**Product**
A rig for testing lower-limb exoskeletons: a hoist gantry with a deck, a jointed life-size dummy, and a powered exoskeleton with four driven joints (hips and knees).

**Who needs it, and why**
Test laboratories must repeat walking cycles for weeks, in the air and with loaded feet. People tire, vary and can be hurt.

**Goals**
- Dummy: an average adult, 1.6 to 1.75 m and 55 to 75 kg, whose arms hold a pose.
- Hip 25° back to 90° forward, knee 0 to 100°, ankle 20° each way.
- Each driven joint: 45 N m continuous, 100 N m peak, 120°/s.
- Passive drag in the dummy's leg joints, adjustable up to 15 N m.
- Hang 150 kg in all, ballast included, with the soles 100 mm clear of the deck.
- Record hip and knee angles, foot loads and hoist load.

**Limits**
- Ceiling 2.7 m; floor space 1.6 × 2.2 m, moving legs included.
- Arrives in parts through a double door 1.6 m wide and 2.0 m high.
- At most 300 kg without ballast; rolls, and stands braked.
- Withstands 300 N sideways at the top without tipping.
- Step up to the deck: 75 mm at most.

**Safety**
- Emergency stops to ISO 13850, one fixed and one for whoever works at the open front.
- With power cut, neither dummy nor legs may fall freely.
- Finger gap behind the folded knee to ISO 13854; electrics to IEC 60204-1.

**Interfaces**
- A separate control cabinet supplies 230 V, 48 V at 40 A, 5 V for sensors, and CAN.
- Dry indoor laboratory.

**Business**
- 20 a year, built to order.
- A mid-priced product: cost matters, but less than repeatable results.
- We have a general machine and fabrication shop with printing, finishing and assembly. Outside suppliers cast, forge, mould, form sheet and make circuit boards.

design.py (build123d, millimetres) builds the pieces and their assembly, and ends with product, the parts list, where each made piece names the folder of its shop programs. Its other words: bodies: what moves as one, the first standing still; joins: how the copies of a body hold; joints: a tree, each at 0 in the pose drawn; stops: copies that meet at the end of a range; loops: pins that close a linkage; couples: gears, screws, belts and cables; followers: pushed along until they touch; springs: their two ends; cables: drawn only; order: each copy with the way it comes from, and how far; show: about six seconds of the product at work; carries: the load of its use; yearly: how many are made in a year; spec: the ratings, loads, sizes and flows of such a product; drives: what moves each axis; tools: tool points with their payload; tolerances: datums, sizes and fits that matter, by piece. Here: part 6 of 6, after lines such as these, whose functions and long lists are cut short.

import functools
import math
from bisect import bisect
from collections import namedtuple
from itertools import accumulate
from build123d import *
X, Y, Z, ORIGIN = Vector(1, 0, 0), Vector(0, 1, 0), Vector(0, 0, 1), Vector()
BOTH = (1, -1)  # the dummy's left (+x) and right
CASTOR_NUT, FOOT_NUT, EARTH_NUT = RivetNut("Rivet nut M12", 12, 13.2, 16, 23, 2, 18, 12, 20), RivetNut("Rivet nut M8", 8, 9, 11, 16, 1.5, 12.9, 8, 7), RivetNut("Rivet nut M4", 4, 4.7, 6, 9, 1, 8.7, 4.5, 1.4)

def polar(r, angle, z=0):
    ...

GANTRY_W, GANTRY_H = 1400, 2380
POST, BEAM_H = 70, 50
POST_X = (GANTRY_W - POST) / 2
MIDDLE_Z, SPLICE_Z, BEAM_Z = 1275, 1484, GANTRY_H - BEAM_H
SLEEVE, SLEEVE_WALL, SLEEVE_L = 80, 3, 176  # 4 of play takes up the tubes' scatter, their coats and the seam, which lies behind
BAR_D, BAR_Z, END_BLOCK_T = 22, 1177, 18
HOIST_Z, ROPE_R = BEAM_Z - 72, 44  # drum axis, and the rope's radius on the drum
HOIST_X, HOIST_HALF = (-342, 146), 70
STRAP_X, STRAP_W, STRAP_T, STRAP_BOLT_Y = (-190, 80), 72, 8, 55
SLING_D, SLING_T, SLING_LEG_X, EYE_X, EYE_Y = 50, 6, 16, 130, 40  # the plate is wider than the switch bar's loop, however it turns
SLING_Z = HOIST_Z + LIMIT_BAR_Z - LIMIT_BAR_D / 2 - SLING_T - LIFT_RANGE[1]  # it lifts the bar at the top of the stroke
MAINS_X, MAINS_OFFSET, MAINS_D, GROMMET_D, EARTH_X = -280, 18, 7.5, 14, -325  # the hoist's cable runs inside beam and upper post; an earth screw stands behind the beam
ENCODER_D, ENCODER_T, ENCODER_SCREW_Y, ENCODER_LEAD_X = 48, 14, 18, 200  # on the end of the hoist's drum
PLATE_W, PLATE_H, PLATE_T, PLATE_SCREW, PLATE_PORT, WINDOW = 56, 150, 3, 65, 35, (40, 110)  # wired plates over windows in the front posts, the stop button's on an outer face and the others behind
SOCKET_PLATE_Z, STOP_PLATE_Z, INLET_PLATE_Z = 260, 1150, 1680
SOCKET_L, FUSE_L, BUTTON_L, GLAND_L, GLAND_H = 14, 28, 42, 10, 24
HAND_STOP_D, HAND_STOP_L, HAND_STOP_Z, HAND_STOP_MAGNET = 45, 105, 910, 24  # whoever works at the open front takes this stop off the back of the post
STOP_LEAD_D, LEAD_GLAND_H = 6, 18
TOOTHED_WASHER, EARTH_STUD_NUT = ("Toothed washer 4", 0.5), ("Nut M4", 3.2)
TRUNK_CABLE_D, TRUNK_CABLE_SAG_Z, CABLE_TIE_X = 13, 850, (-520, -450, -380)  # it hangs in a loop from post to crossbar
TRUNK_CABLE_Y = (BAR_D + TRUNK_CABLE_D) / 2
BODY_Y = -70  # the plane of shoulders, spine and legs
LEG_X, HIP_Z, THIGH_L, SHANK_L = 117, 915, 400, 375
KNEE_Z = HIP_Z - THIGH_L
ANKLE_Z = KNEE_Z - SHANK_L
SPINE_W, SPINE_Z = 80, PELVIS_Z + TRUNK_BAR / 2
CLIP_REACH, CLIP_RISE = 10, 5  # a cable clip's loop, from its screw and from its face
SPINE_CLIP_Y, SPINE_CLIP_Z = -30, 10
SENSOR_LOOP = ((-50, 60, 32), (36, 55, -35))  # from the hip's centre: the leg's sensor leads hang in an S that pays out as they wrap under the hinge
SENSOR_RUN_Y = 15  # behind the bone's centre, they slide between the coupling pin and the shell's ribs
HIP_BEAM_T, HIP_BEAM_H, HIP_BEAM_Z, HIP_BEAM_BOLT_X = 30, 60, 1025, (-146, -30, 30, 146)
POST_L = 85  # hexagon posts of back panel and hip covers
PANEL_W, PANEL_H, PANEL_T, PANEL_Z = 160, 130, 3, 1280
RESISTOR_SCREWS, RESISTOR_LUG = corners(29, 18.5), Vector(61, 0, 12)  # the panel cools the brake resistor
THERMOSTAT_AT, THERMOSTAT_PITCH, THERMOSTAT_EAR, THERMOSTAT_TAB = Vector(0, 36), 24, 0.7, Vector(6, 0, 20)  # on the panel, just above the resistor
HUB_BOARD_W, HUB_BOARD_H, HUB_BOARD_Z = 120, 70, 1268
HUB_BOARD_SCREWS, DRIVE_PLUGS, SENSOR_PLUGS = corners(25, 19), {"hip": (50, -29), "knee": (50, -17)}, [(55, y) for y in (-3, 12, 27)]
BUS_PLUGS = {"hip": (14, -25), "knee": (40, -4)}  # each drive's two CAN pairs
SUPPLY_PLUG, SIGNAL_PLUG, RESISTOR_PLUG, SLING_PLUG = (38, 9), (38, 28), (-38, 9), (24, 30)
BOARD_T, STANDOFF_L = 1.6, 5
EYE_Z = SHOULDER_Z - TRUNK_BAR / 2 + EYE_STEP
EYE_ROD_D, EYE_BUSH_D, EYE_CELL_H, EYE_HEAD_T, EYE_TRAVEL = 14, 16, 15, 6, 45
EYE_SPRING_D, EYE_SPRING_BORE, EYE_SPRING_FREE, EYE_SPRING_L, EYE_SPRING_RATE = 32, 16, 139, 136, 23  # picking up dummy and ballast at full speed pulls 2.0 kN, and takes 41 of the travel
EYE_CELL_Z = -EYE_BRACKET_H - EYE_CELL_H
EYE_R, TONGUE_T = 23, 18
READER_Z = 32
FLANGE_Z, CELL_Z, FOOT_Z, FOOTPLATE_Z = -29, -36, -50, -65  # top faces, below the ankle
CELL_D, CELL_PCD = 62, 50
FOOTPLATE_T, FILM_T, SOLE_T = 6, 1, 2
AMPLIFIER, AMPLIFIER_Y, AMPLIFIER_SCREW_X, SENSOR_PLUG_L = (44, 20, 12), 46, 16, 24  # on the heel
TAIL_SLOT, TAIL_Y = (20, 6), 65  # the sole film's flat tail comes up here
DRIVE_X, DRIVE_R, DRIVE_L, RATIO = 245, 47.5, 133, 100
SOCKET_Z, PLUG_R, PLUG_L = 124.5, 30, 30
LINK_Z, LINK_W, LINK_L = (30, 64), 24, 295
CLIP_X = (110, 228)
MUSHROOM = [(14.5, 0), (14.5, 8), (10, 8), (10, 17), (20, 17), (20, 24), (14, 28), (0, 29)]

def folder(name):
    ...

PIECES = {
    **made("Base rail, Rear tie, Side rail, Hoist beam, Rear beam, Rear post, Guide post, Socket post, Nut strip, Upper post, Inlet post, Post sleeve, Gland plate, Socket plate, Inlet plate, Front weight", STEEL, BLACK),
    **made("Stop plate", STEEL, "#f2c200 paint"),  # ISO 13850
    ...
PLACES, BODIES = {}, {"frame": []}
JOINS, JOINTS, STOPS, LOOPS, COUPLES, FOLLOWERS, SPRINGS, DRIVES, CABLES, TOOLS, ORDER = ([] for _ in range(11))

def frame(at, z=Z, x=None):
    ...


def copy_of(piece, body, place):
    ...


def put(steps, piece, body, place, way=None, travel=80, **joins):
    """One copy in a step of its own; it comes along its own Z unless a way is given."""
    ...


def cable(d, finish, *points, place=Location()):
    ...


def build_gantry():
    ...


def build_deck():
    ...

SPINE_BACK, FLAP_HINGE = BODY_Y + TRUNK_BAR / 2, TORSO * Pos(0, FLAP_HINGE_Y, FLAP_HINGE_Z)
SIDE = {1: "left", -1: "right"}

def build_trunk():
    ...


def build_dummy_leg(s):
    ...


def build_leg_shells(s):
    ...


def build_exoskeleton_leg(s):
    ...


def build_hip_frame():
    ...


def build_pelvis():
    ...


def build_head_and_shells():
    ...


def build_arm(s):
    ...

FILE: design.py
# Supply rails. The cabinet with the 48 V supply, safety relay, controller and hoist contactors is left out; its four cables have plugs that cannot be exchanged.
#   230 V 5 A from the mains inlet of the top frame, with an 8 A fuse in the live core: the hoist's motor, brake and limit switches.
#     Hoist, top frame and inlet plate each have their own earth wire; no mains crosses the splice.
#   48 V 40 A from the supply socket at the foot of a front post, through the trunk cable (2 x 6 mm2 and four pairs) to the distribution board.
#     Each drive takes 9 A at its peak, and has its own 15 A fuse and hybrid cable. Its board feeds the motor's three phases and Hall sensors, and carries the two angle sensors.
#     Unless its controller runs, the board shorts the three phases: with the supply cut, a raised leg or a bent knee sinks at 10 to 15 degrees a second.
#     Above 53 V the distribution board's chopper puts the drives' braking energy into the resistor, 600 W at most, through a 5 A time-lag fuse that a stuck chopper's 10 A blows.
#   5 V 0.7 A, CAN and RS-485 from the signal socket: through the trunk cable to the drives, the dummy's hip and knee encoders, the sling's load cells, and the amplifiers of the feet's load cells and sole films;
#     and to the hoist's encoder, whose lead has a plug behind the gland plate. The hoist has one speed: by the sling's load cells the controller stops it while the springs still hold the rope taut.
#   The two contacts of the stop button go through the stop socket, and those of the hand stop through the signal socket, to the safety relay, which cuts the 48 V and the hoist.
#     The resistor's thermostat lies in series with one contact of the hand stop, by the trunk cable's fourth pair.
# Leads are drawn to the face of their board, without the plug there or the spare length for lifting a plate or panel off
def build_cables():
    rope, lead, grey = "bright steel", "black rubber", "#a9aaad plastic"
    put(ORDER, "Sling plate", "trunk", Pos(0, -ROPE_R, SLING_Z), -Y)  # it hangs in the taut ropes, and is listed with the trunk
    # The ropes end in swaged stops at the plate and in thimbles at the eyes, which are left out
    cable(4, rope, ("drum", (0, -ROPE_R, HOIST_Z), -Z), ("frame", (0, -ROPE_R, HOIST_Z - ROPE_R), -Z), ("trunk", (0, -ROPE_R, SLING_Z), -Z))
    for s in BOTH:
        apex, eye_top = Vector(s * (SLING_LEG_X - 0.6), -ROPE_R, SLING_Z + SLING_T), Vector(s * EYE_X, BODY_Y + EYE_Y, EYE_Z + 45)
        cable(4, rope, ("trunk", apex, eye_top - apex), ("trunk", eye_top, eye_top - apex))
    beam_z, post_x, plate_y, behind_beam = BEAM_Z + BEAM_H / 2, POST_X - MAINS_OFFSET, POST / 2 + PLATE_T, HOIST_HALF + 8
    socket_y, fuse_y, button_y = plate_y - SOCKET_L, plate_y - FUSE_L, plate_y - BUTTON_L
    (fuse_z, inlet_z), (button_z, gland_z), (signal_z, supply_z) = ((z + PLATE_PORT, z - PLATE_PORT) for z in (INLET_PLATE_Z, STOP_PLATE_Z, SOCKET_PLATE_Z))
    through_beam = lambda x, s: [((x, behind_beam, beam_z - 30), Z), ((x, POST / 2 + 8, beam_z), -Y), ((x, POST / 2 - 8, beam_z), -Y), ((x + s * 30, 0, beam_z + s * 6), X * s),
                                 ((s * (post_x - 26), 0, beam_z + 2), X * s), ((s * post_x, 0, BEAM_Z - 1), -Z)]
    mains = [((-180, 30, HOIST_Z - 80), -X), ((MAINS_X, behind_beam, HOIST_Z), Z), *through_beam(MAINS_X, 1), ((post_x, 0, inlet_z + 150), -Z), ((POST_X, -8, inlet_z + 30), -Z), ((POST_X, socket_y, inlet_z), Y)]
    to_signals = lambda x: [((x - POST_X, -6, signal_z + 32), -Z), ((x / 3 - POST_X, socket_y, signal_z), Y)]
    stop_y = POST / 2 + HAND_STOP_MAGNET  # the hand stop's coiled lead is drawn plain
    parked = [((-POST_X, stop_y, HAND_STOP_Z), -Z), ((-POST_X, stop_y, HAND_STOP_Z - 200), -Z), ((40 - POST_X, stop_y, HAND_STOP_Z - 200), Z), ((30 - POST_X, stop_y + 20, button_z - 50), Z)]
    live, earth = "#6b4226 plastic", "#7fae3a plastic"
    for d, finish, points in ((MAINS_D, lead, mains),
                              (2.5, live, [*mains[:-2], ((POST_X - 2, fuse_y, fuse_z + 2), Y)]),  # the live core leaves the sheath for the fuse
                              (2.5, live, [((POST_X + 3, fuse_y, fuse_z - 2), -Y), ((POST_X + 6, socket_y, inlet_z + 4), Y)]),
                              (2.5, earth, [((POST_X - 5, socket_y, inlet_z + 5), -Y), ((POST_X - 9, socket_y - 9, inlet_z + 14), Z), ((POST_X, POST / 2 - TOOTHED_WASHER[1] - EARTH_STUD_NUT[1] - 4, INLET_PLATE_Z - 12), Y)]),
                              (2.5, earth, [*mains[:3], ((EARTH_X + 15, POST / 2 + EARTH_NUT.proud + TOOTHED_WASHER[1] + 2.5, beam_z), -X)]),
                              (MAINS_D, lead, [((HOIST_X[1] + ENCODER_T, 0, HOIST_Z), X), ((ENCODER_LEAD_X, 40, HOIST_Z), Y), *through_beam(ENCODER_LEAD_X, -1), ((-post_x, 0, signal_z + 90), -Z), *to_signals(15)]),
                              (STOP_LEAD_D, lead, [*parked, ((-POST_X, plate_y + LEAD_GLAND_H, button_z), -Y), ((-POST_X, plate_y - GLAND_L, button_z), -Y), ((-POST_X - 20, -6, button_z - 40), -Z), *to_signals(-18)]),
                              (4, lead, [((POST_X + button_y, 0, button_z), -X), ((POST_X - 12, 16, STOP_PLATE_Z), -Z), ((POST_X + socket_y, 0, gland_z), X)])):
        cable(d, finish, *(("frame", at, way) for at, way in points))
    board_y, panel_y = SPINE_BACK + STANDOFF_L + BOARD_T, SPINE_BACK + POST_L
    onto_board = lambda x, y: ("trunk", (-x, board_y, HUB_BOARD_Z + y), -Y)
    hanging = [*(("frame", (-POST_X, y, z), way) for y, z, way in ((-20, signal_z + 60, Z), (-20, gland_z - 48, Z), (plate_y - GLAND_L, gland_z, Y), (plate_y + GLAND_H, gland_z, Y), (125, gland_z - 63, -Z),
                                                                   (160, TRUNK_CABLE_SAG_Z + 65, -Z))),
               ("trunk", (-590, 60, TRUNK_CABLE_SAG_Z + 65), Z), ("trunk", (-590, 50, BAR_Z - 70), Z), *(("trunk", (x, TRUNK_CABLE_Y, BAR_Z), X) for x in (CABLE_TIE_X[0], -135)), ("trunk", (-80, 15, BAR_Z + 50), Z)]
    for d, z, plug in ((TRUNK_CABLE_D, supply_z, SUPPLY_PLUG), (5, signal_z, SIGNAL_PLUG)):  # the pairs leave the sheath at both ends
        cable(d, lead, ("frame", (-POST_X, socket_y, z), -Y), *hanging, onto_board(*plug))
    for k in BOTH:
        tab = Vector(k * THERMOSTAT_TAB.X, panel_y - THERMOSTAT_TAB.Z, PANEL_Z + THERMOSTAT_AT.Y)
        cable(2, lead, ("frame", (-POST_X, socket_y, signal_z + k * 6), -Y), *hanging, ("trunk", tab + Vector(-50, -14, -8), X), ("trunk", tab, Y))
    for x in CABLE_TIE_X:
        ORDER.append({"put": [tie := copy_of("Cable tie", "trunk", frame((x, 0, BAR_Z), X, Y))], "in_place": "tied"})
        JOINS.append([tie, "Crossbar-1", "tie"])
    for k in BOTH:
        lug = Vector(k * RESISTOR_LUG.X, panel_y - RESISTOR_LUG.Z, PANEL_Z)
        cable(2.5, "white rubber", ("trunk", lug, X * k), ("trunk", lug + Vector(k * 10, -10), -Y), onto_board(RESISTOR_PLUG[0] - k * 2.5, RESISTOR_PLUG[1]))
    for s in BOTH:
        side = SIDE[s]
        thigh, shank, foot = (f"{side} {link}" for link in ("thigh", "shank", "foot"))
        upper, lower = f"{thigh} link", f"{shank} link"
        run = lambda d, finish, *points: cable(d, finish, *((body, (s * at[0], at[1], at[2]), (s * way.X, way.Y, way.Z)) for body, at, way in points))
        plug_x, plug_y = DRIVE_X + SOCKET_Z - PLUG_L, BODY_Y + DRIVE_R + PLUG_R
        clip = lambda z: [(upper, (DRIVE_X + LINK_Z[0] + 20, BODY_Y + LINK_W / 2 + CLIP_RISE, z + k * 8), -Z) for k in BOTH]
        plug = lambda joint: ("trunk", (DRIVE_PLUGS[joint][0], board_y, HUB_BOARD_Z + DRIVE_PLUGS[joint][1]), Y)
        twin_clip = lambda k: [("trunk", (SPINE_W / 2 + CLIP_RISE, SPINE_CLIP_Y + k * CLIP_REACH, BAR_Z + z), -Z) for z in (SPINE_CLIP_Z + 8, -16)]
        run(7, grey, plug("hip"), *twin_clip(-1), ("trunk", (140, 10, 1085), -Z), ("trunk", (85, 12, 1000), -Z), ("trunk", (170, 10, HIP_Z + 15), X), (upper, (plug_x, plug_y, HIP_Z), X))  # the loops pay out as the hip bends
        run(7, grey, plug("knee"), *twin_clip(1), ("trunk", (120, 22, 1085), -Z), ("trunk", (70, 22, 1000), -Z), ("trunk", (170, 24, HIP_Z), X), (upper, (275, 10, HIP_Z - 50), Vector(1, -1, -1)),
            *clip(HIP_Z - CLIP_X[0]), *clip(HIP_Z - CLIP_X[1]), (lower, (plug_x, plug_y, KNEE_Z), X))
        for joint, (x, z) in BUS_PLUGS.items():  # the pairs leave the sheath for their own plug
            run(3, "blue rubber", ("trunk", (DRIVE_PLUGS[joint][0], board_y + 14, HUB_BOARD_Z + DRIVE_PLUGS[joint][1] - 2), -X), ("trunk", (x, board_y, HUB_BOARD_Z + z), -Y))
        run(3, lead, ("trunk", (SLING_PLUG[0], board_y, HUB_BOARD_Z + SLING_PLUG[1]), Y), ("trunk", (HUB_BOARD_W / 2, board_y + 28, HUB_BOARD_Z + SLING_PLUG[1] + 6), X),
            ("trunk", (EYE_X - EYE_SPRING_D / 2, BODY_Y + EYE_Y, EYE_Z + EYE_CELL_Z + EYE_CELL_H / 2), X))
        behind = BODY_Y + EYE_R + 12
        trunk_way = lambda k: [("trunk", (SENSOR_PLUGS[k][0], board_y, HUB_BOARD_Z + SENSOR_PLUGS[k][1]), Y), ("trunk", (SENSOR_PLUGS[k][0] + 16, board_y + 16, HUB_BOARD_Z + SENSOR_PLUGS[k][1]), X),
                               ("trunk", (LEG_X - 28 + 5 * k, -22, BAR_Z), -Z),
                               *(("trunk", tuple(Vector(LEG_X, SPINE_BACK + HIP_BEAM_T + CLIP_RISE) + polar(1.8, 120 * k, HIP_BEAM_Z + j * HIP_BEAM_H / 2)), -Z) for j in BOTH)]
        slack = lambda k: [("trunk", (LEG_X + x + 5 * k, BODY_Y + y - 4 * k, HIP_Z + z), -Z) for x, y, z in SENSOR_LOOP]
        beside = lambda body, top, k: [(body, (LEG_X + 26 + 5 * k, BODY_Y + SENSOR_RUN_Y, top + z), -Z) for z in (-80, -270)]
        run(3, lead, *trunk_way(0), ("trunk", (LEG_X, BODY_Y + 6.5, HIP_Z + READER_Z), -Y))
        run(3, lead, *trunk_way(1), *slack(0), *beside(thigh, HIP_Z, 0), (thigh, (LEG_X + 6, behind, KNEE_Z + 60), -Z), (thigh, (LEG_X, BODY_Y + 6.5, KNEE_Z + READER_Z), -Y))
        heel_y, heel_z = BODY_Y + AMPLIFIER_Y, ANKLE_Z + FOOT_Z + AMPLIFIER[2] / 2
        run(3, lead, *trunk_way(2), *slack(1), *beside(thigh, HIP_Z, 1), *beside(shank, KNEE_Z, 1), (shank, (LEG_X + 26, BODY_Y + 36, ANKLE_Z + 40), -Z),
            (foot, (LEG_X, heel_y, heel_z + AMPLIFIER[2] / 2 + SENSOR_PLUG_L), -Z))
        run(2, lead, (foot, tuple(Vector(LEG_X, BODY_Y) + polar(CELL_D / 2, 45, heel_z)), X + Y), (foot, (LEG_X + AMPLIFIER[0] / 2, heel_y, heel_z), -X))
        run(0.3, "#b9babd plastic", (foot, (LEG_X, BODY_Y + TAIL_Y, ANKLE_Z + FOOTPLATE_Z - FOOTPLATE_T), Z), (foot, (LEG_X, BODY_Y + TAIL_Y, ANKLE_Z + FOOT_Z), Z), (foot, (LEG_X, heel_y + AMPLIFIER[1] / 2, heel_z), -Y))


build_gantry()
build_deck()
build_trunk()
for s in BOTH:
    build_dummy_leg(s)
build_hip_frame()
for s in BOTH:
    build_exoskeleton_leg(s)
    build_leg_shells(s)
build_pelvis()
build_head_and_shells()
for s in BOTH:
    build_arm(s)
build_cables()

if __name__ == "__main__":
    shapes = {name: globals()[f"make_{folder(name)}"]() for name in PIECES}
    assembly = Compound(children=[
        *[place * shapes["Base rail"] for place in PLACES["Base rail"]],  # Base rail
        *[place * shapes["Rear tie"] for place in PLACES["Rear tie"]],  # Rear tie
        *[place * shapes["Side rail"] for place in PLACES["Side rail"]],  # Side rail
        *[place * shapes["Hoist beam"] for place in PLACES["Hoist beam"]],  # Hoist beam
        *[place * shapes["Rear beam"] for place in PLACES["Rear beam"]],  # Rear beam
        *[place * shapes["Rear post"] for place in PLACES["Rear post"]],  # Rear post
        *[place * shapes["Guide post"] for place in PLACES["Guide post"]],  # Guide post
        *[place * shapes["Socket post"] for place in PLACES["Socket post"]],  # Socket post
        *[place * shapes["Nut strip"] for place in PLACES["Nut strip"]],  # Nut strip
        *[place * shapes["Upper post"] for place in PLACES["Upper post"]],  # Upper post
        *[place * shapes["Inlet post"] for place in PLACES["Inlet post"]],  # Inlet post
        *[place * shapes["Post sleeve"] for place in PLACES["Post sleeve"]],  # Post sleeve
        *[place * shapes["Gland plate"] for place in PLACES["Gland plate"]],  # Gland plate
        *[place * shapes["Socket plate"] for place in PLACES["Socket plate"]],  # Socket plate
        *[place * shapes["Inlet plate"] for place in PLACES["Inlet plate"]],  # Inlet plate
        *[place * shapes["Front weight"] for place in PLACES["Front weight"]],  # Front weight
        *[place * shapes["Stop plate"] for place in PLACES["Stop plate"]],  # Stop plate
        *[place * shapes["Deck end"] for place in PLACES["Deck end"]],  # Deck end
        *[place * shapes["Deck side"] for place in PLACES["Deck side"]],  # Deck side
        *[place * shapes["Deck joist"] for place in PLACES["Deck joist"]],  # Deck joist
        *[place * shapes["Deck lug"] for place in PLACES["Deck lug"]],  # Deck lug
        *[place * shapes["Sole"] for place in PLACES["Sole"]],  # Sole
        *[place * shapes["Deck slat"] for place in PLACES["Deck slat"]],  # Deck slat
        *[place * shapes["Crossbar"] for place in PLACES["Crossbar"]],  # Crossbar
        *[place * shapes["End block"] for place in PLACES["End block"]],  # End block
        *[place * shapes["Spine block"] for place in PLACES["Spine block"]],  # Spine block
        *[place * shapes["Sling plate"] for place in PLACES["Sling plate"]],  # Sling plate
        *[place * shapes["Carriage shim"] for place in PLACES["Carriage shim"]],  # Carriage shim
        *[place * shapes["Pelvis beam"] for place in PLACES["Pelvis beam"]],  # Pelvis beam
        *[place * shapes["Spine"] for place in PLACES["Spine"]],  # Spine
        *[place * shapes["Waist stay"] for place in PLACES["Waist stay"]],  # Waist stay
        *[place * shapes["Chest stay"] for place in PLACES["Chest stay"]],  # Chest stay
        *[place * shapes["Shoulder beam"] for place in PLACES["Shoulder beam"]],  # Shoulder beam
        *[place * shapes["Neck post"] for place in PLACES["Neck post"]],  # Neck post
        *[place * shapes["Trunk weight"] for place in PLACES["Trunk weight"]],  # Trunk weight
        *[place * shapes["Flap stay"] for place in PLACES["Flap stay"]],  # Flap stay
        *[place * shapes["Skull weight"] for place in PLACES["Skull weight"]],  # Skull weight
        *[place * shapes["Thigh weight"] for place in PLACES["Thigh weight"]],  # Thigh weight
        *[place * shapes["Shank weight"] for place in PLACES["Shank weight"]],  # Shank weight
        *[place * shapes["Thigh bone"] for place in PLACES["Thigh bone"]],  # Thigh bone
        *[place * shapes["Shank bone"] for place in PLACES["Shank bone"]],  # Shank bone
        *[place * shapes["Arm plate"] for place in PLACES["Arm plate"]],  # Arm plate
        *[place * shapes["Back panel"] for place in PLACES["Back panel"]],  # Back panel
        *[place * shapes["Chest shell"] for place in PLACES["Chest shell"]],  # Chest shell
        *[place * shapes["Back shell"] for place in PLACES["Back shell"]],  # Back shell
        *[place * shapes["Pelvis cover"] for place in PLACES["Pelvis cover"]],  # Pelvis cover
        *[place * shapes["Left hip cover"] for place in PLACES["Left hip cover"]],  # Left hip cover
        *[place * shapes["Right hip cover"] for place in PLACES["Right hip cover"]],  # Right hip cover
        *[place * shapes["Head shell"] for place in PLACES["Head shell"]],  # Head shell
        *[place * shapes["Neck shell"] for place in PLACES["Neck shell"]],  # Neck shell
        *[place * shapes["Left shoulder cap"] for place in PLACES["Left shoulder cap"]],  # Left shoulder cap
        *[place * shapes["Right shoulder cap"] for place in PLACES["Right shoulder cap"]],  # Right shoulder cap
        *[place * shapes["Upper arm shell"] for place in PLACES["Upper arm shell"]],  # Upper arm shell
        *[place * shapes["Forearm shell"] for place in PLACES["Forearm shell"]],  # Forearm shell
        *[place * shapes["Left hand"] for place in PLACES["Left hand"]],  # Left hand
        *[place * shapes["Right hand"] for place in PLACES["Right hand"]],  # Right hand
        *[place * shapes["Left thigh front shell"] for place in PLACES["Left thigh front shell"]],  # Left thigh front shell
        *[place * shapes["Left thigh back shell"] for place in PLACES["Left thigh back shell"]],  # Left thigh back shell
        *[place * shapes["Left shank front shell"] for place in PLACES["Left shank front shell"]],  # Left shank front shell
        *[place * shapes["Left shank back shell"] for place in PLACES["Left shank back shell"]],  # Left shank back shell
        *[place * shapes["Right thigh front shell"] for place in PLACES["Right thigh front shell"]],  # Right thigh front shell
        *[place * shapes["Right thigh back shell"] for place in PLACES["Right thigh back shell"]],  # Right thigh back shell
        *[place * shapes["Right shank front shell"] for place in PLACES["Right shank front shell"]],  # Right shank front shell
        *[place * shapes["Right shank back shell"] for place in PLACES["Right shank back shell"]],  # Right shank back shell
        *[place * shapes["Link pad"] for place in PLACES["Link pad"]],  # Link pad
        *[place * shapes["Slide block"] for place in PLACES["Slide block"]],  # Slide block
        *[place * shapes["Rod bush"] for place in PLACES["Rod bush"]],  # Rod bush
        *[place * shapes["Pivot stud"] for place in PLACES["Pivot stud"]],  # Pivot stud
        *[place * shapes["Wrist stud"] for place in PLACES["Wrist stud"]],  # Wrist stud
        *[place * shapes["Ankle stud"] for place in PLACES["Ankle stud"]],  # Ankle stud
        *[place * shapes["Pivot friction disc"] for place in PLACES["Pivot friction disc"]],  # Pivot friction disc
        *[place * shapes["Wrist friction disc"] for place in PLACES["Wrist friction disc"]],  # Wrist friction disc
        *[place * shapes["Ankle friction disc"] for place in PLACES["Ankle friction disc"]],  # Ankle friction disc
        *[place * shapes["Hinge friction disc"] for place in PLACES["Hinge friction disc"]],  # Hinge friction disc
        *[place * shapes["Shoulder knuckle"] for place in PLACES["Shoulder knuckle"]],  # Shoulder knuckle
        *[place * shapes["Neck knuckle"] for place in PLACES["Neck knuckle"]],  # Neck knuckle
        *[place * shapes["Wrist knuckle"] for place in PLACES["Wrist knuckle"]],  # Wrist knuckle
        *[place * shapes["Arm lug"] for place in PLACES["Arm lug"]],  # Arm lug
        *[place * shapes["Skull lug"] for place in PLACES["Skull lug"]],  # Skull lug
        *[place * shapes["Elbow block"] for place in PLACES["Elbow block"]],  # Elbow block
        *[place * shapes["Forearm bone"] for place in PLACES["Forearm bone"]],  # Forearm bone
        *[place * shapes["Sling bracket"] for place in PLACES["Sling bracket"]],  # Sling bracket
        *[place * shapes["Hand plate"] for place in PLACES["Hand plate"]],  # Hand plate
        *[place * shapes["Hip fork"] for place in PLACES["Hip fork"]],  # Hip fork
        *[place * shapes["Leg fork"] for place in PLACES["Leg fork"]],  # Leg fork
        *[place * shapes["Leg tongue"] for place in PLACES["Leg tongue"]],  # Leg tongue
        *[place * shapes["Ankle tongue"] for place in PLACES["Ankle tongue"]],  # Ankle tongue
        *[place * shapes["Gear housing"] for place in PLACES["Gear housing"]],  # Gear housing
        *[place * shapes["Motor housing"] for place in PLACES["Motor housing"]],  # Motor housing
        *[place * shapes["Left hip bracket"] for place in PLACES["Left hip bracket"]],  # Left hip bracket
        *[place * shapes["Right hip bracket"] for place in PLACES["Right hip bracket"]],  # Right hip bracket
        *[place * shapes["Left knee bracket"] for place in PLACES["Left knee bracket"]],  # Left knee bracket
        *[place * shapes["Right knee bracket"] for place in PLACES["Right knee bracket"]],  # Right knee bracket
        *[place * shapes["Hip beam"] for place in PLACES["Hip beam"]],  # Hip beam
        *[place * shapes["Left footplate"] for place in PLACES["Left footplate"]],  # Left footplate
        *[place * shapes["Right footplate"] for place in PLACES["Right footplate"]],  # Right footplate
        *[place * shapes["Foot"] for place in PLACES["Foot"]],  # Foot
        *[place * shapes["Twist plate"] for place in PLACES["Twist plate"]],  # Twist plate
        *[place * shapes["End shield"] for place in PLACES["End shield"]],  # End shield
        *[place * shapes["Drive cap"] for place in PLACES["Drive cap"]],  # Drive cap
        *[place * shapes["Outer link"] for place in PLACES["Outer link"]],  # Outer link
        *[place * shapes["Thigh bar"] for place in PLACES["Thigh bar"]],  # Thigh bar
        *[place * shapes["Shank bar"] for place in PLACES["Shank bar"]],  # Shank bar
        *[place * shapes["Ankle bracket"] for place in PLACES["Ankle bracket"]],  # Ankle bracket
        *[place * shapes["Hinge shaft"] for place in PLACES["Hinge shaft"]],  # Hinge shaft
        *[place * shapes["Hinge pressure plate"] for place in PLACES["Hinge pressure plate"]],  # Hinge pressure plate
        *[place * shapes["Sling rod"] for place in PLACES["Sling rod"]],  # Sling rod
        *[place * shapes["Coupling pin"] for place in PLACES["Coupling pin"]],  # Coupling pin
        *[place * shapes["Output hub"] for place in PLACES["Output hub"]],  # Output hub
        *[place * shapes["Clamp disc"] for place in PLACES["Clamp disc"]],  # Clamp disc
        *[place * shapes["Cup ring"] for place in PLACES["Cup ring"]],  # Cup ring
        *[place * shapes["Rotor shaft"] for place in PLACES["Rotor shaft"]],  # Rotor shaft
        *[place * shapes["Bearing cap"] for place in PLACES["Bearing cap"]],  # Bearing cap
        *[place * shapes["Sensing rod"] for place in PLACES["Sensing rod"]],  # Sensing rod
        *[place * shapes["Driver board"] for place in PLACES["Driver board"]],  # Driver board
        *[place * shapes["Distribution board"] for place in PLACES["Distribution board"]],  # Distribution board
        *[place * shapes["Cap screw M2.5x8"] for place in PLACES["Cap screw M2.5x8"]],  # Cap screw M2.5x8
        *[place * shapes["Cap screw M3x5"] for place in PLACES["Cap screw M3x5"]],  # Cap screw M3x5
        *[place * shapes["Cap screw M4x12"] for place in PLACES["Cap screw M4x12"]],  # Cap screw M4x12
        *[place * shapes["Cap screw M4x16"] for place in PLACES["Cap screw M4x16"]],  # Cap screw M4x16
        *[place * shapes["Cap screw M4x20"] for place in PLACES["Cap screw M4x20"]],  # Cap screw M4x20
        *[place * shapes["Cap screw M4x50"] for place in PLACES["Cap screw M4x50"]],  # Cap screw M4x50
        *[place * shapes["Cap screw M4x60"] for place in PLACES["Cap screw M4x60"]],  # Cap screw M4x60
        *[place * shapes["Cap screw M5x16"] for place in PLACES["Cap screw M5x16"]],  # Cap screw M5x16
        *[place * shapes["Cap screw M6x20"] for place in PLACES["Cap screw M6x20"]],  # Cap screw M6x20
        *[place * shapes["Cap screw M6x25"] for place in PLACES["Cap screw M6x25"]],  # Cap screw M6x25
        *[place * shapes["Cap screw M6x45"] for place in PLACES["Cap screw M6x45"]],  # Cap screw M6x45
        *[place * shapes["Cap screw M8x20"] for place in PLACES["Cap screw M8x20"]],  # Cap screw M8x20
        *[place * shapes["Cap screw M8x30"] for place in PLACES["Cap screw M8x30"]],  # Cap screw M8x30
        *[place * shapes["Cap screw M8x50"] for place in PLACES["Cap screw M8x50"]],  # Cap screw M8x50
        *[place * shapes["Cap screw M10x50"] for place in PLACES["Cap screw M10x50"]],  # Cap screw M10x50
        *[place * shapes["Button screw M3x10"] for place in PLACES["Button screw M3x10"]],  # Button screw M3x10
        *[place * shapes["Button screw M3x30"] for place in PLACES["Button screw M3x30"]],  # Button screw M3x30
        *[place * shapes["Button screw M4x6"] for place in PLACES["Button screw M4x6"]],  # Button screw M4x6
        *[place * shapes["Button screw M4x10"] for place in PLACES["Button screw M4x10"]],  # Button screw M4x10
        *[place * shapes["Button screw M4x16"] for place in PLACES["Button screw M4x16"]],  # Button screw M4x16
        *[place * shapes["Button screw M5x12"] for place in PLACES["Button screw M5x12"]],  # Button screw M5x12
        *[place * shapes["Button screw M10x20"] for place in PLACES["Button screw M10x20"]],  # Button screw M10x20
        *[place * shapes["Countersunk screw M5x20"] for place in PLACES["Countersunk screw M5x20"]],  # Countersunk screw M5x20
        *[place * shapes["Dowel pin 4x12"] for place in PLACES["Dowel pin 4x12"]],  # Dowel pin 4x12
        *[place * shapes["Dowel pin 6x10"] for place in PLACES["Dowel pin 6x10"]],  # Dowel pin 6x10
        *[place * shapes["Dowel pin 6x16"] for place in PLACES["Dowel pin 6x16"]],  # Dowel pin 6x16
        *[place * shapes["Hardened pin 5x18"] for place in PLACES["Hardened pin 5x18"]],  # Hardened pin 5x18
        *[place * shapes["Hardened pin 8x16"] for place in PLACES["Hardened pin 8x16"]],  # Hardened pin 8x16
        *[place * shapes["Hardened pin 8x26"] for place in PLACES["Hardened pin 8x26"]],  # Hardened pin 8x26
        *[place * shapes["Hardened pin 10x28"] for place in PLACES["Hardened pin 10x28"]],  # Hardened pin 10x28
        *[place * shapes["Hinge bearing inner ring"] for place in PLACES["Hinge bearing inner ring"]],  # Hinge bearing inner ring
        *[place * shapes["Hinge bearing outer ring"] for place in PLACES["Hinge bearing outer ring"]],  # Hinge bearing outer ring
        *[place * shapes["Front rotor bearing inner ring"] for place in PLACES["Front rotor bearing inner ring"]],  # Front rotor bearing inner ring
        *[place * shapes["Front rotor bearing outer ring"] for place in PLACES["Front rotor bearing outer ring"]],  # Front rotor bearing outer ring
        *[place * shapes["Rear rotor bearing inner ring"] for place in PLACES["Rear rotor bearing inner ring"]],  # Rear rotor bearing inner ring
        *[place * shapes["Rear rotor bearing outer ring"] for place in PLACES["Rear rotor bearing outer ring"]],  # Rear rotor bearing outer ring
        *[place * shapes["Lock nut M10"] for place in PLACES["Lock nut M10"]],  # Lock nut M10
        *[place * shapes["Lock nut M6"] for place in PLACES["Lock nut M6"]],  # Lock nut M6
        *[place * shapes["Nut M3"] for place in PLACES["Nut M3"]],  # Nut M3
        *[place * shapes["Nut M4"] for place in PLACES["Nut M4"]],  # Nut M4
        *[place * shapes["Thin nut M8"] for place in PLACES["Thin nut M8"]],  # Thin nut M8
        *[place * shapes["Hinge screw"] for place in PLACES["Hinge screw"]],  # Hinge screw
        *[place * shapes["Hinge spring"] for place in PLACES["Hinge spring"]],  # Hinge spring
        *[place * shapes["Hinge washer"] for place in PLACES["Hinge washer"]],  # Hinge washer
        *[place * shapes["Washer 12"] for place in PLACES["Washer 12"]],  # Washer 12
        *[place * shapes["Washer 4"] for place in PLACES["Washer 4"]],  # Washer 4
        *[place * shapes["Washer 6"] for place in PLACES["Washer 6"]],  # Washer 6
        *[place * shapes["Washer 8"] for place in PLACES["Washer 8"]],  # Washer 8
        *[place * shapes["Washer 10"] for place in PLACES["Washer 10"]],  # Washer 10
        *[place * shapes["Spring washer 4"] for place in PLACES["Spring washer 4"]],  # Spring washer 4
        *[place * shapes["Toothed washer 4"] for place in PLACES["Toothed washer 4"]],  # Toothed washer 4
        *[place * shapes["Wide washer 4"] for place in PLACES["Wide washer 4"]],  # Wide washer 4
        *[place * shapes["Foot bush"] for place in PLACES["Foot bush"]],  # Foot bush
        *[place * shapes["Foot bush core"] for place in PLACES["Foot bush core"]],  # Foot bush core
        *[place * shapes["Shell insert"] for place in PLACES["Shell insert"]],  # Shell insert
        *[place * shapes["Cap O-ring"] for place in PLACES["Cap O-ring"]],  # Cap O-ring
        *[place * shapes["Disc spring 12"] for place in PLACES["Disc spring 12"]],  # Disc spring 12
        *[place * shapes["Disc spring 8"] for place in PLACES["Disc spring 8"]],  # Disc spring 8
        *[place * shapes["Thrust bearing"] for place in PLACES["Thrust bearing"]],  # Thrust bearing
        *[place * shapes["Thrust washer"] for place in PLACES["Thrust washer"]],  # Thrust washer
        *[place * shapes["Rivet nut M12"] for place in PLACES["Rivet nut M12"]],  # Rivet nut M12
        *[place * shapes["Rivet nut M8"] for place in PLACES["Rivet nut M8"]],  # Rivet nut M8
        *[place * shapes["Rivet nut M4"] for place in PLACES["Rivet nut M4"]],  # Rivet nut M4
        *[place * shapes["Flush rivet nut M10"] for place in PLACES["Flush rivet nut M10"]],  # Flush rivet nut M10
        *[place * shapes["Rivet nut M5"] for place in PLACES["Rivet nut M5"]],  # Rivet nut M5
        *[place * shapes["Castor hood"] for place in PLACES["Castor hood"]],  # Castor hood
        *[place * shapes["Castor wheel"] for place in PLACES["Castor wheel"]],  # Castor wheel
        *[place * shapes["Tube plug"] for place in PLACES["Tube plug"]],  # Tube plug
        *[place * shapes["Deck plug"] for place in PLACES["Deck plug"]],  # Deck plug
        *[place * shapes["Deck foot"] for place in PLACES["Deck foot"]],  # Deck foot
        *[place * shapes["Deck wheel"] for place in PLACES["Deck wheel"]],  # Deck wheel
        *[place * shapes["Deck wheel screw"] for place in PLACES["Deck wheel screw"]],  # Deck wheel screw
        *[place * shapes["Profile rail"] for place in PLACES["Profile rail"]],  # Profile rail
        *[place * shapes["Rail carriage"] for place in PLACES["Rail carriage"]],  # Rail carriage
        *[place * shapes["Rail stop"] for place in PLACES["Rail stop"]],  # Rail stop
        *[place * shapes["Hoist body"] for place in PLACES["Hoist body"]],  # Hoist body
        *[place * shapes["Hoist drum"] for place in PLACES["Hoist drum"]],  # Hoist drum
        *[place * shapes["Hoist strap"] for place in PLACES["Hoist strap"]],  # Hoist strap
        *[place * shapes["Hoist encoder"] for place in PLACES["Hoist encoder"]],  # Hoist encoder
        *[place * shapes["Drum magnet"] for place in PLACES["Drum magnet"]],  # Drum magnet
        *[place * shapes["Lifting eye"] for place in PLACES["Lifting eye"]],  # Lifting eye
        *[place * shapes["Sling spring"] for place in PLACES["Sling spring"]],  # Sling spring
        *[place * shapes["Sling load cell"] for place in PLACES["Sling load cell"]],  # Sling load cell
        *[place * shapes["Sling bush"] for place in PLACES["Sling bush"]],  # Sling bush
        *[place * shapes["Grommet"] for place in PLACES["Grommet"]],  # Grommet
        *[place * shapes["Mains inlet"] for place in PLACES["Mains inlet"]],  # Mains inlet
        *[place * shapes["Fuse holder"] for place in PLACES["Fuse holder"]],  # Fuse holder
        *[place * shapes["Fuse holder nut"] for place in PLACES["Fuse holder nut"]],  # Fuse holder nut
        *[place * shapes["Supply socket"] for place in PLACES["Supply socket"]],  # Supply socket
        *[place * shapes["Supply socket nut"] for place in PLACES["Supply socket nut"]],  # Supply socket nut
        *[place * shapes["Stop socket"] for place in PLACES["Stop socket"]],  # Stop socket
        *[place * shapes["Signal socket"] for place in PLACES["Signal socket"]],  # Signal socket
        *[place * shapes["Socket nut"] for place in PLACES["Socket nut"]],  # Socket nut
        *[place * shapes["Cable gland"] for place in PLACES["Cable gland"]],  # Cable gland
        *[place * shapes["Gland nut"] for place in PLACES["Gland nut"]],  # Gland nut
        *[place * shapes["Lead gland"] for place in PLACES["Lead gland"]],  # Lead gland
        *[place * shapes["Lead gland nut"] for place in PLACES["Lead gland nut"]],  # Lead gland nut
        *[place * shapes["Hand stop case"] for place in PLACES["Hand stop case"]],  # Hand stop case
        *[place * shapes["Hand stop head"] for place in PLACES["Hand stop head"]],  # Hand stop head
        *[place * shapes["Cable tie"] for place in PLACES["Cable tie"]],  # Cable tie
        *[place * shapes["Brake resistor"] for place in PLACES["Brake resistor"]],  # Brake resistor
        *[place * shapes["Thermostat"] for place in PLACES["Thermostat"]],  # Thermostat
        *[place * shapes["Emergency stop button"] for place in PLACES["Emergency stop button"]],  # Emergency stop button
        *[place * shapes["Button nut"] for place in PLACES["Button nut"]],  # Button nut
        *[place * shapes["Board standoff"] for place in PLACES["Board standoff"]],  # Board standoff
        *[place * shapes["Hexagon post"] for place in PLACES["Hexagon post"]],  # Hexagon post
        *[place * shapes["Ankle load cell"] for place in PLACES["Ankle load cell"]],  # Ankle load cell
        *[place * shapes["Joint encoder reader"] for place in PLACES["Joint encoder reader"]],  # Joint encoder reader
        *[place * shapes["Joint encoder scale"] for place in PLACES["Joint encoder scale"]],  # Joint encoder scale
        *[place * shapes["Output seal"] for place in PLACES["Output seal"]],  # Output seal
        *[place * shapes["Crossed roller bearing outer ring"] for place in PLACES["Crossed roller bearing outer ring"]],  # Crossed roller bearing outer ring
        *[place * shapes["Crossed roller bearing inner ring"] for place in PLACES["Crossed roller bearing inner ring"]],  # Crossed roller bearing inner ring
        *[place * shapes["Circular spline"] for place in PLACES["Circular spline"]],  # Circular spline
        *[place * shapes["Flexspline"] for place in PLACES["Flexspline"]],  # Flexspline
        *[place * shapes["Wave generator"] for place in PLACES["Wave generator"]],  # Wave generator
        *[place * shapes["Frameless motor stack"] for place in PLACES["Frameless motor stack"]],  # Frameless motor stack
        *[place * shapes["Frameless motor windings"] for place in PLACES["Frameless motor windings"]],  # Frameless motor windings
        *[place * shapes["Frameless motor leads"] for place in PLACES["Frameless motor leads"]],  # Frameless motor leads
        *[place * shapes["Frameless motor rotor"] for place in PLACES["Frameless motor rotor"]],  # Frameless motor rotor
        *[place * shapes["Rotor key"] for place in PLACES["Rotor key"]],  # Rotor key
        *[place * shapes["Rotor circlip"] for place in PLACES["Rotor circlip"]],  # Rotor circlip
        *[place * shapes["Bearing circlip"] for place in PLACES["Bearing circlip"]],  # Bearing circlip
        *[place * shapes["Bearing spacer"] for place in PLACES["Bearing spacer"]],  # Bearing spacer
        *[place * shapes["Bearing wave washer"] for place in PLACES["Bearing wave washer"]],  # Bearing wave washer
        *[place * shapes["Rotor code wheel"] for place in PLACES["Rotor code wheel"]],  # Rotor code wheel
        *[place * shapes["Output encoder magnet"] for place in PLACES["Output encoder magnet"]],  # Output encoder magnet
        *[place * shapes["Thermal pad"] for place in PLACES["Thermal pad"]],  # Thermal pad
        *[place * shapes["Drive socket"] for place in PLACES["Drive socket"]],  # Drive socket
        *[place * shapes["Drive plug"] for place in PLACES["Drive plug"]],  # Drive plug
        *[place * shapes["Star knob"] for place in PLACES["Star knob"]],  # Star knob
        *[place * shapes["Thumb screw"] for place in PLACES["Thumb screw"]],  # Thumb screw

        *[place * shapes["Flap hinge inner leaf"] for place in PLACES["Flap hinge inner leaf"]],  # Flap hinge inner leaf
        *[place * shapes["Flap hinge outer leaf"] for place in PLACES["Flap hinge outer leaf"]],  # Flap hinge outer leaf
        *[place * shapes["Cable clip"] for place in PLACES["Cable clip"]],  # Cable clip
        *[place * shapes["Twin cable clip"] for place in PLACES["Twin cable clip"]],  # Twin cable clip
        *[place * shapes["Earth terminal"] for place in PLACES["Earth terminal"]],  # Earth terminal
        *[place * shapes["Sole pressure sensor"] for place in PLACES["Sole pressure sensor"]],  # Sole pressure sensor
        *[place * shapes["Foot amplifier"] for place in PLACES["Foot amplifier"]],  # Foot amplifier
        *[place * shapes["Sensor plug"] for place in PLACES["Sensor plug"]],  # Sensor plug
        *[place * shapes["Ankle bush"] for place in PLACES["Ankle bush"]],  # Ankle bush
    ])


GAIT_LIFT, STANDING, GAIT = 100, (0, 0, 0), [(24, 62), (28, 8), (0, 8), (-18, 22)]  # hip and knee in swing, heel strike, stance and toe-off
TOE_OFF, HIGH_STEP = (9, 18, 9), (55, 75, 9)  # hip, knee and ankle; the deck turns the passive ankle until the toes leave it, and back when the heel lands
HOIST_SPEED, HANGING_GIVE = 10000 / 60, 18  # mm a second; what the sling's springs give under the dummy


def stride(left, right, seconds):
    return {"move": {f"{side} {joint}": angle for side, leg in (("left", left), ("right", right)) for joint, angle in zip(("hip", "knee", "ankle"), leg)}, "seconds": seconds}


def hoist_to(lift, give):
    return {"move": {"hoist": round(math.degrees(lift / ROPE_R)), "left sling eye": give, "right sling eye": give}, "seconds": round(GAIT_LIFT / HOIST_SPEED, 2), "steady": True}


TREAD = [(TOE_OFF, 0.25), (HIGH_STEP, 0.7), (TOE_OFF, 0.7), (STANDING, 0.25)]

product = {
    "name": "Lower-limb exoskeleton test dummy rig",
    "yearly": 20,
    "pieces": PIECES,
    "bodies": BODIES,
    "joins": JOINS,
    "joints": JOINTS,
    "stops": STOPS,
    "loops": LOOPS,
    "couples": COUPLES,
    "drives": DRIVES,
    "tools": TOOLS,
    "followers": FOLLOWERS,
    "springs": SPRINGS,
    "tolerances": {"together": [["Hip beam", "Left hip bracket"], ["Hip beam", "Right hip bracket"], ["Hip beam", "Pelvis beam"]]},
    "cables": CABLES,
    "order": ORDER,
    "show": [hoist_to(GAIT_LIFT, HANGING_GIVE), *(stride(GAIT[k % 4], GAIT[(k + 2) % 4], 0.75) for k in range(2, 6)), stride(STANDING, STANDING, 0.4), hoist_to(0, 0),
             *(stride(leg, STANDING, seconds) for leg, seconds in TREAD), *(stride(STANDING, leg, seconds) for leg, seconds in TREAD)],
    "carries": [{"on": ["Hoist drum-1"], "newtons": 1500}],
    "spec": {"grams": 260000, "size": [GANTRY_W + (SLEEVE - POST) / 2 + PLATE_T + MUSHROOM[-1][1], None, GANTRY_H + STRAP_T + 3]},  # the mass is an estimate: dummy 63, exoskeleton 20, gantry 130, hoist 15 and deck 30 kg
}
